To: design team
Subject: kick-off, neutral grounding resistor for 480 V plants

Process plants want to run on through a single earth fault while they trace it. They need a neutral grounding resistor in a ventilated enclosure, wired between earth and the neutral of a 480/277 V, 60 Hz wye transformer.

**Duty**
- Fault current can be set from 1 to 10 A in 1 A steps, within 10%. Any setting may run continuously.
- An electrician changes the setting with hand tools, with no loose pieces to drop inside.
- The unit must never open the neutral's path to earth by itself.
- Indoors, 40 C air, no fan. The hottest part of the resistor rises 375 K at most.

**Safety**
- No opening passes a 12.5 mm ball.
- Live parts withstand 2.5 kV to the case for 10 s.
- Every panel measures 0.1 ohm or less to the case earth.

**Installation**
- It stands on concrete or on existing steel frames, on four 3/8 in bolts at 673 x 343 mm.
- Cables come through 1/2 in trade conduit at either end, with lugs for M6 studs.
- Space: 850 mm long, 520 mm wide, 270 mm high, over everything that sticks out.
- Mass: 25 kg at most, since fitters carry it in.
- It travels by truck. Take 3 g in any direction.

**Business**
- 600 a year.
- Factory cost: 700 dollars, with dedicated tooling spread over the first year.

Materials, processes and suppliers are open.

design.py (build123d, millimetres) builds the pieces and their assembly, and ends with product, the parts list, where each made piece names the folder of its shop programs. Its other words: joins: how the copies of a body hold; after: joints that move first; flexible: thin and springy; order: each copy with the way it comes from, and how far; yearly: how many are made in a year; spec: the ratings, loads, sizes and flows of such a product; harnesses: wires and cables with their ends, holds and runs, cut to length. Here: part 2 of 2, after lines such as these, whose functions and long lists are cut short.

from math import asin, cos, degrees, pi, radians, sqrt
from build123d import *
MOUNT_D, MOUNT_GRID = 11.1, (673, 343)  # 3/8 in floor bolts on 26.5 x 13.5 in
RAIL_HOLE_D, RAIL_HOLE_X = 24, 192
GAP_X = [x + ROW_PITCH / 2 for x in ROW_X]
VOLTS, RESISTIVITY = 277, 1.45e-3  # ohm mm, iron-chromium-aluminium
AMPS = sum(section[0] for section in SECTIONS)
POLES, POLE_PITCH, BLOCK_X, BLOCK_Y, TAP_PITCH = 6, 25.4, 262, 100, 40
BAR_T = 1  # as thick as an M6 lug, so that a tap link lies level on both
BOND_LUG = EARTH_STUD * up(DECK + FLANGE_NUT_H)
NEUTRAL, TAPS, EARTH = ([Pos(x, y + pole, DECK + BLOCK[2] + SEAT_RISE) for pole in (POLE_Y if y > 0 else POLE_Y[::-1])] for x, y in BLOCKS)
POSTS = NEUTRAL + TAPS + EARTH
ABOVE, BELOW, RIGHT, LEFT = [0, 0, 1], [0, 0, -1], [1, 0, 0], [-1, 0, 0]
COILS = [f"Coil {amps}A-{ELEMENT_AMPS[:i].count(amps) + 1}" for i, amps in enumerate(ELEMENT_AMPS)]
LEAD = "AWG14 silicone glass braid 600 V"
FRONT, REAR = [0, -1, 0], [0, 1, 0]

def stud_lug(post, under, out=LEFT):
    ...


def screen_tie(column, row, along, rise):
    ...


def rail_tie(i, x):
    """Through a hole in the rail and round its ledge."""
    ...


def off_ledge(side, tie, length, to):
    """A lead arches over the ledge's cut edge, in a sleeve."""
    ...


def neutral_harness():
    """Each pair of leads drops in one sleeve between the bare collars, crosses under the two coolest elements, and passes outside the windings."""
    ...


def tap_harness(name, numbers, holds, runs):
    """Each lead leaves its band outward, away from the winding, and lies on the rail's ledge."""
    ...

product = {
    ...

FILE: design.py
    "harnesses": [
        neutral_harness(),
        tap_harness("Front tap", [1], {**{f"rail{i}": rail_tie(1, x) for i, x in enumerate((GAP_X[2], GAP_X[4], RAIL_HOLE_X), 1)},
                                       **{f"floor{i}": screen_tie(9.5, row, REAR, 2) for i, row in enumerate((-6.5, 0.5), 1)}},
                    [["band1", 85, "rail1", 148, "rail2", 156, "rail3"], off_ledge(-1, "rail3", 160, "floor1"), ["floor1", 90, "floor2", 92, "stud1"]]),
        tap_harness("Rear taps", [2, 3, 4],
                    {f"rail{i}": rail_tie(0, x) for i, x in enumerate((GAP_X[0], GAP_X[2], GAP_X[3], GAP_X[5], RAIL_HOLE_X), 1)},
                    [["band2", 85, "rail1", 148, "rail2", 74, "rail3", 148, "rail4", 82, "rail5"], ["band3", 90, "rail3"], ["band4", 95, "rail5"],
                     *[off_ledge(1, "rail5", length, f"stud{i}") for i, length in enumerate((152, 130, 112), 2)]]),
        {"name": "Case bond", "after": "Screen nut-5",
         "ends": {"bar": stud_lug(EARTH[0], BAR_T, FRONT),
                  "case": {"on": "Earth stud-1", "by": "ring M5 uninsulated", "at": BOND_LUG.position, "out": REAR, "row": ABOVE}},
         "runs": [["bar", 85, "case"]],
         "wires": [["PE", "bar.1", "case.1", LEAD + " green-yellow", AMPS]]},
    ],
    "spec": {"volts": VOLTS, "amps": AMPS, "hz": 60, "watts": VOLTS * AMPS, "watts_lost": VOLTS * AMPS, "ka": AMPS / 1000,  # it limits the fault itself
             "cooling": "AN", "ip": 20, "size": [743, 466, 237], "grams": 22000,
             "hot": {coil: 400 for coil in COILS},
             "mates": [[f"Terminal stud-{POLES}", "stud M6"], [f"Terminal stud-{len(POSTS)}", "stud M6"], ["End panel-1", f"holes {MOUNT_GRID[1]}"]]},
}
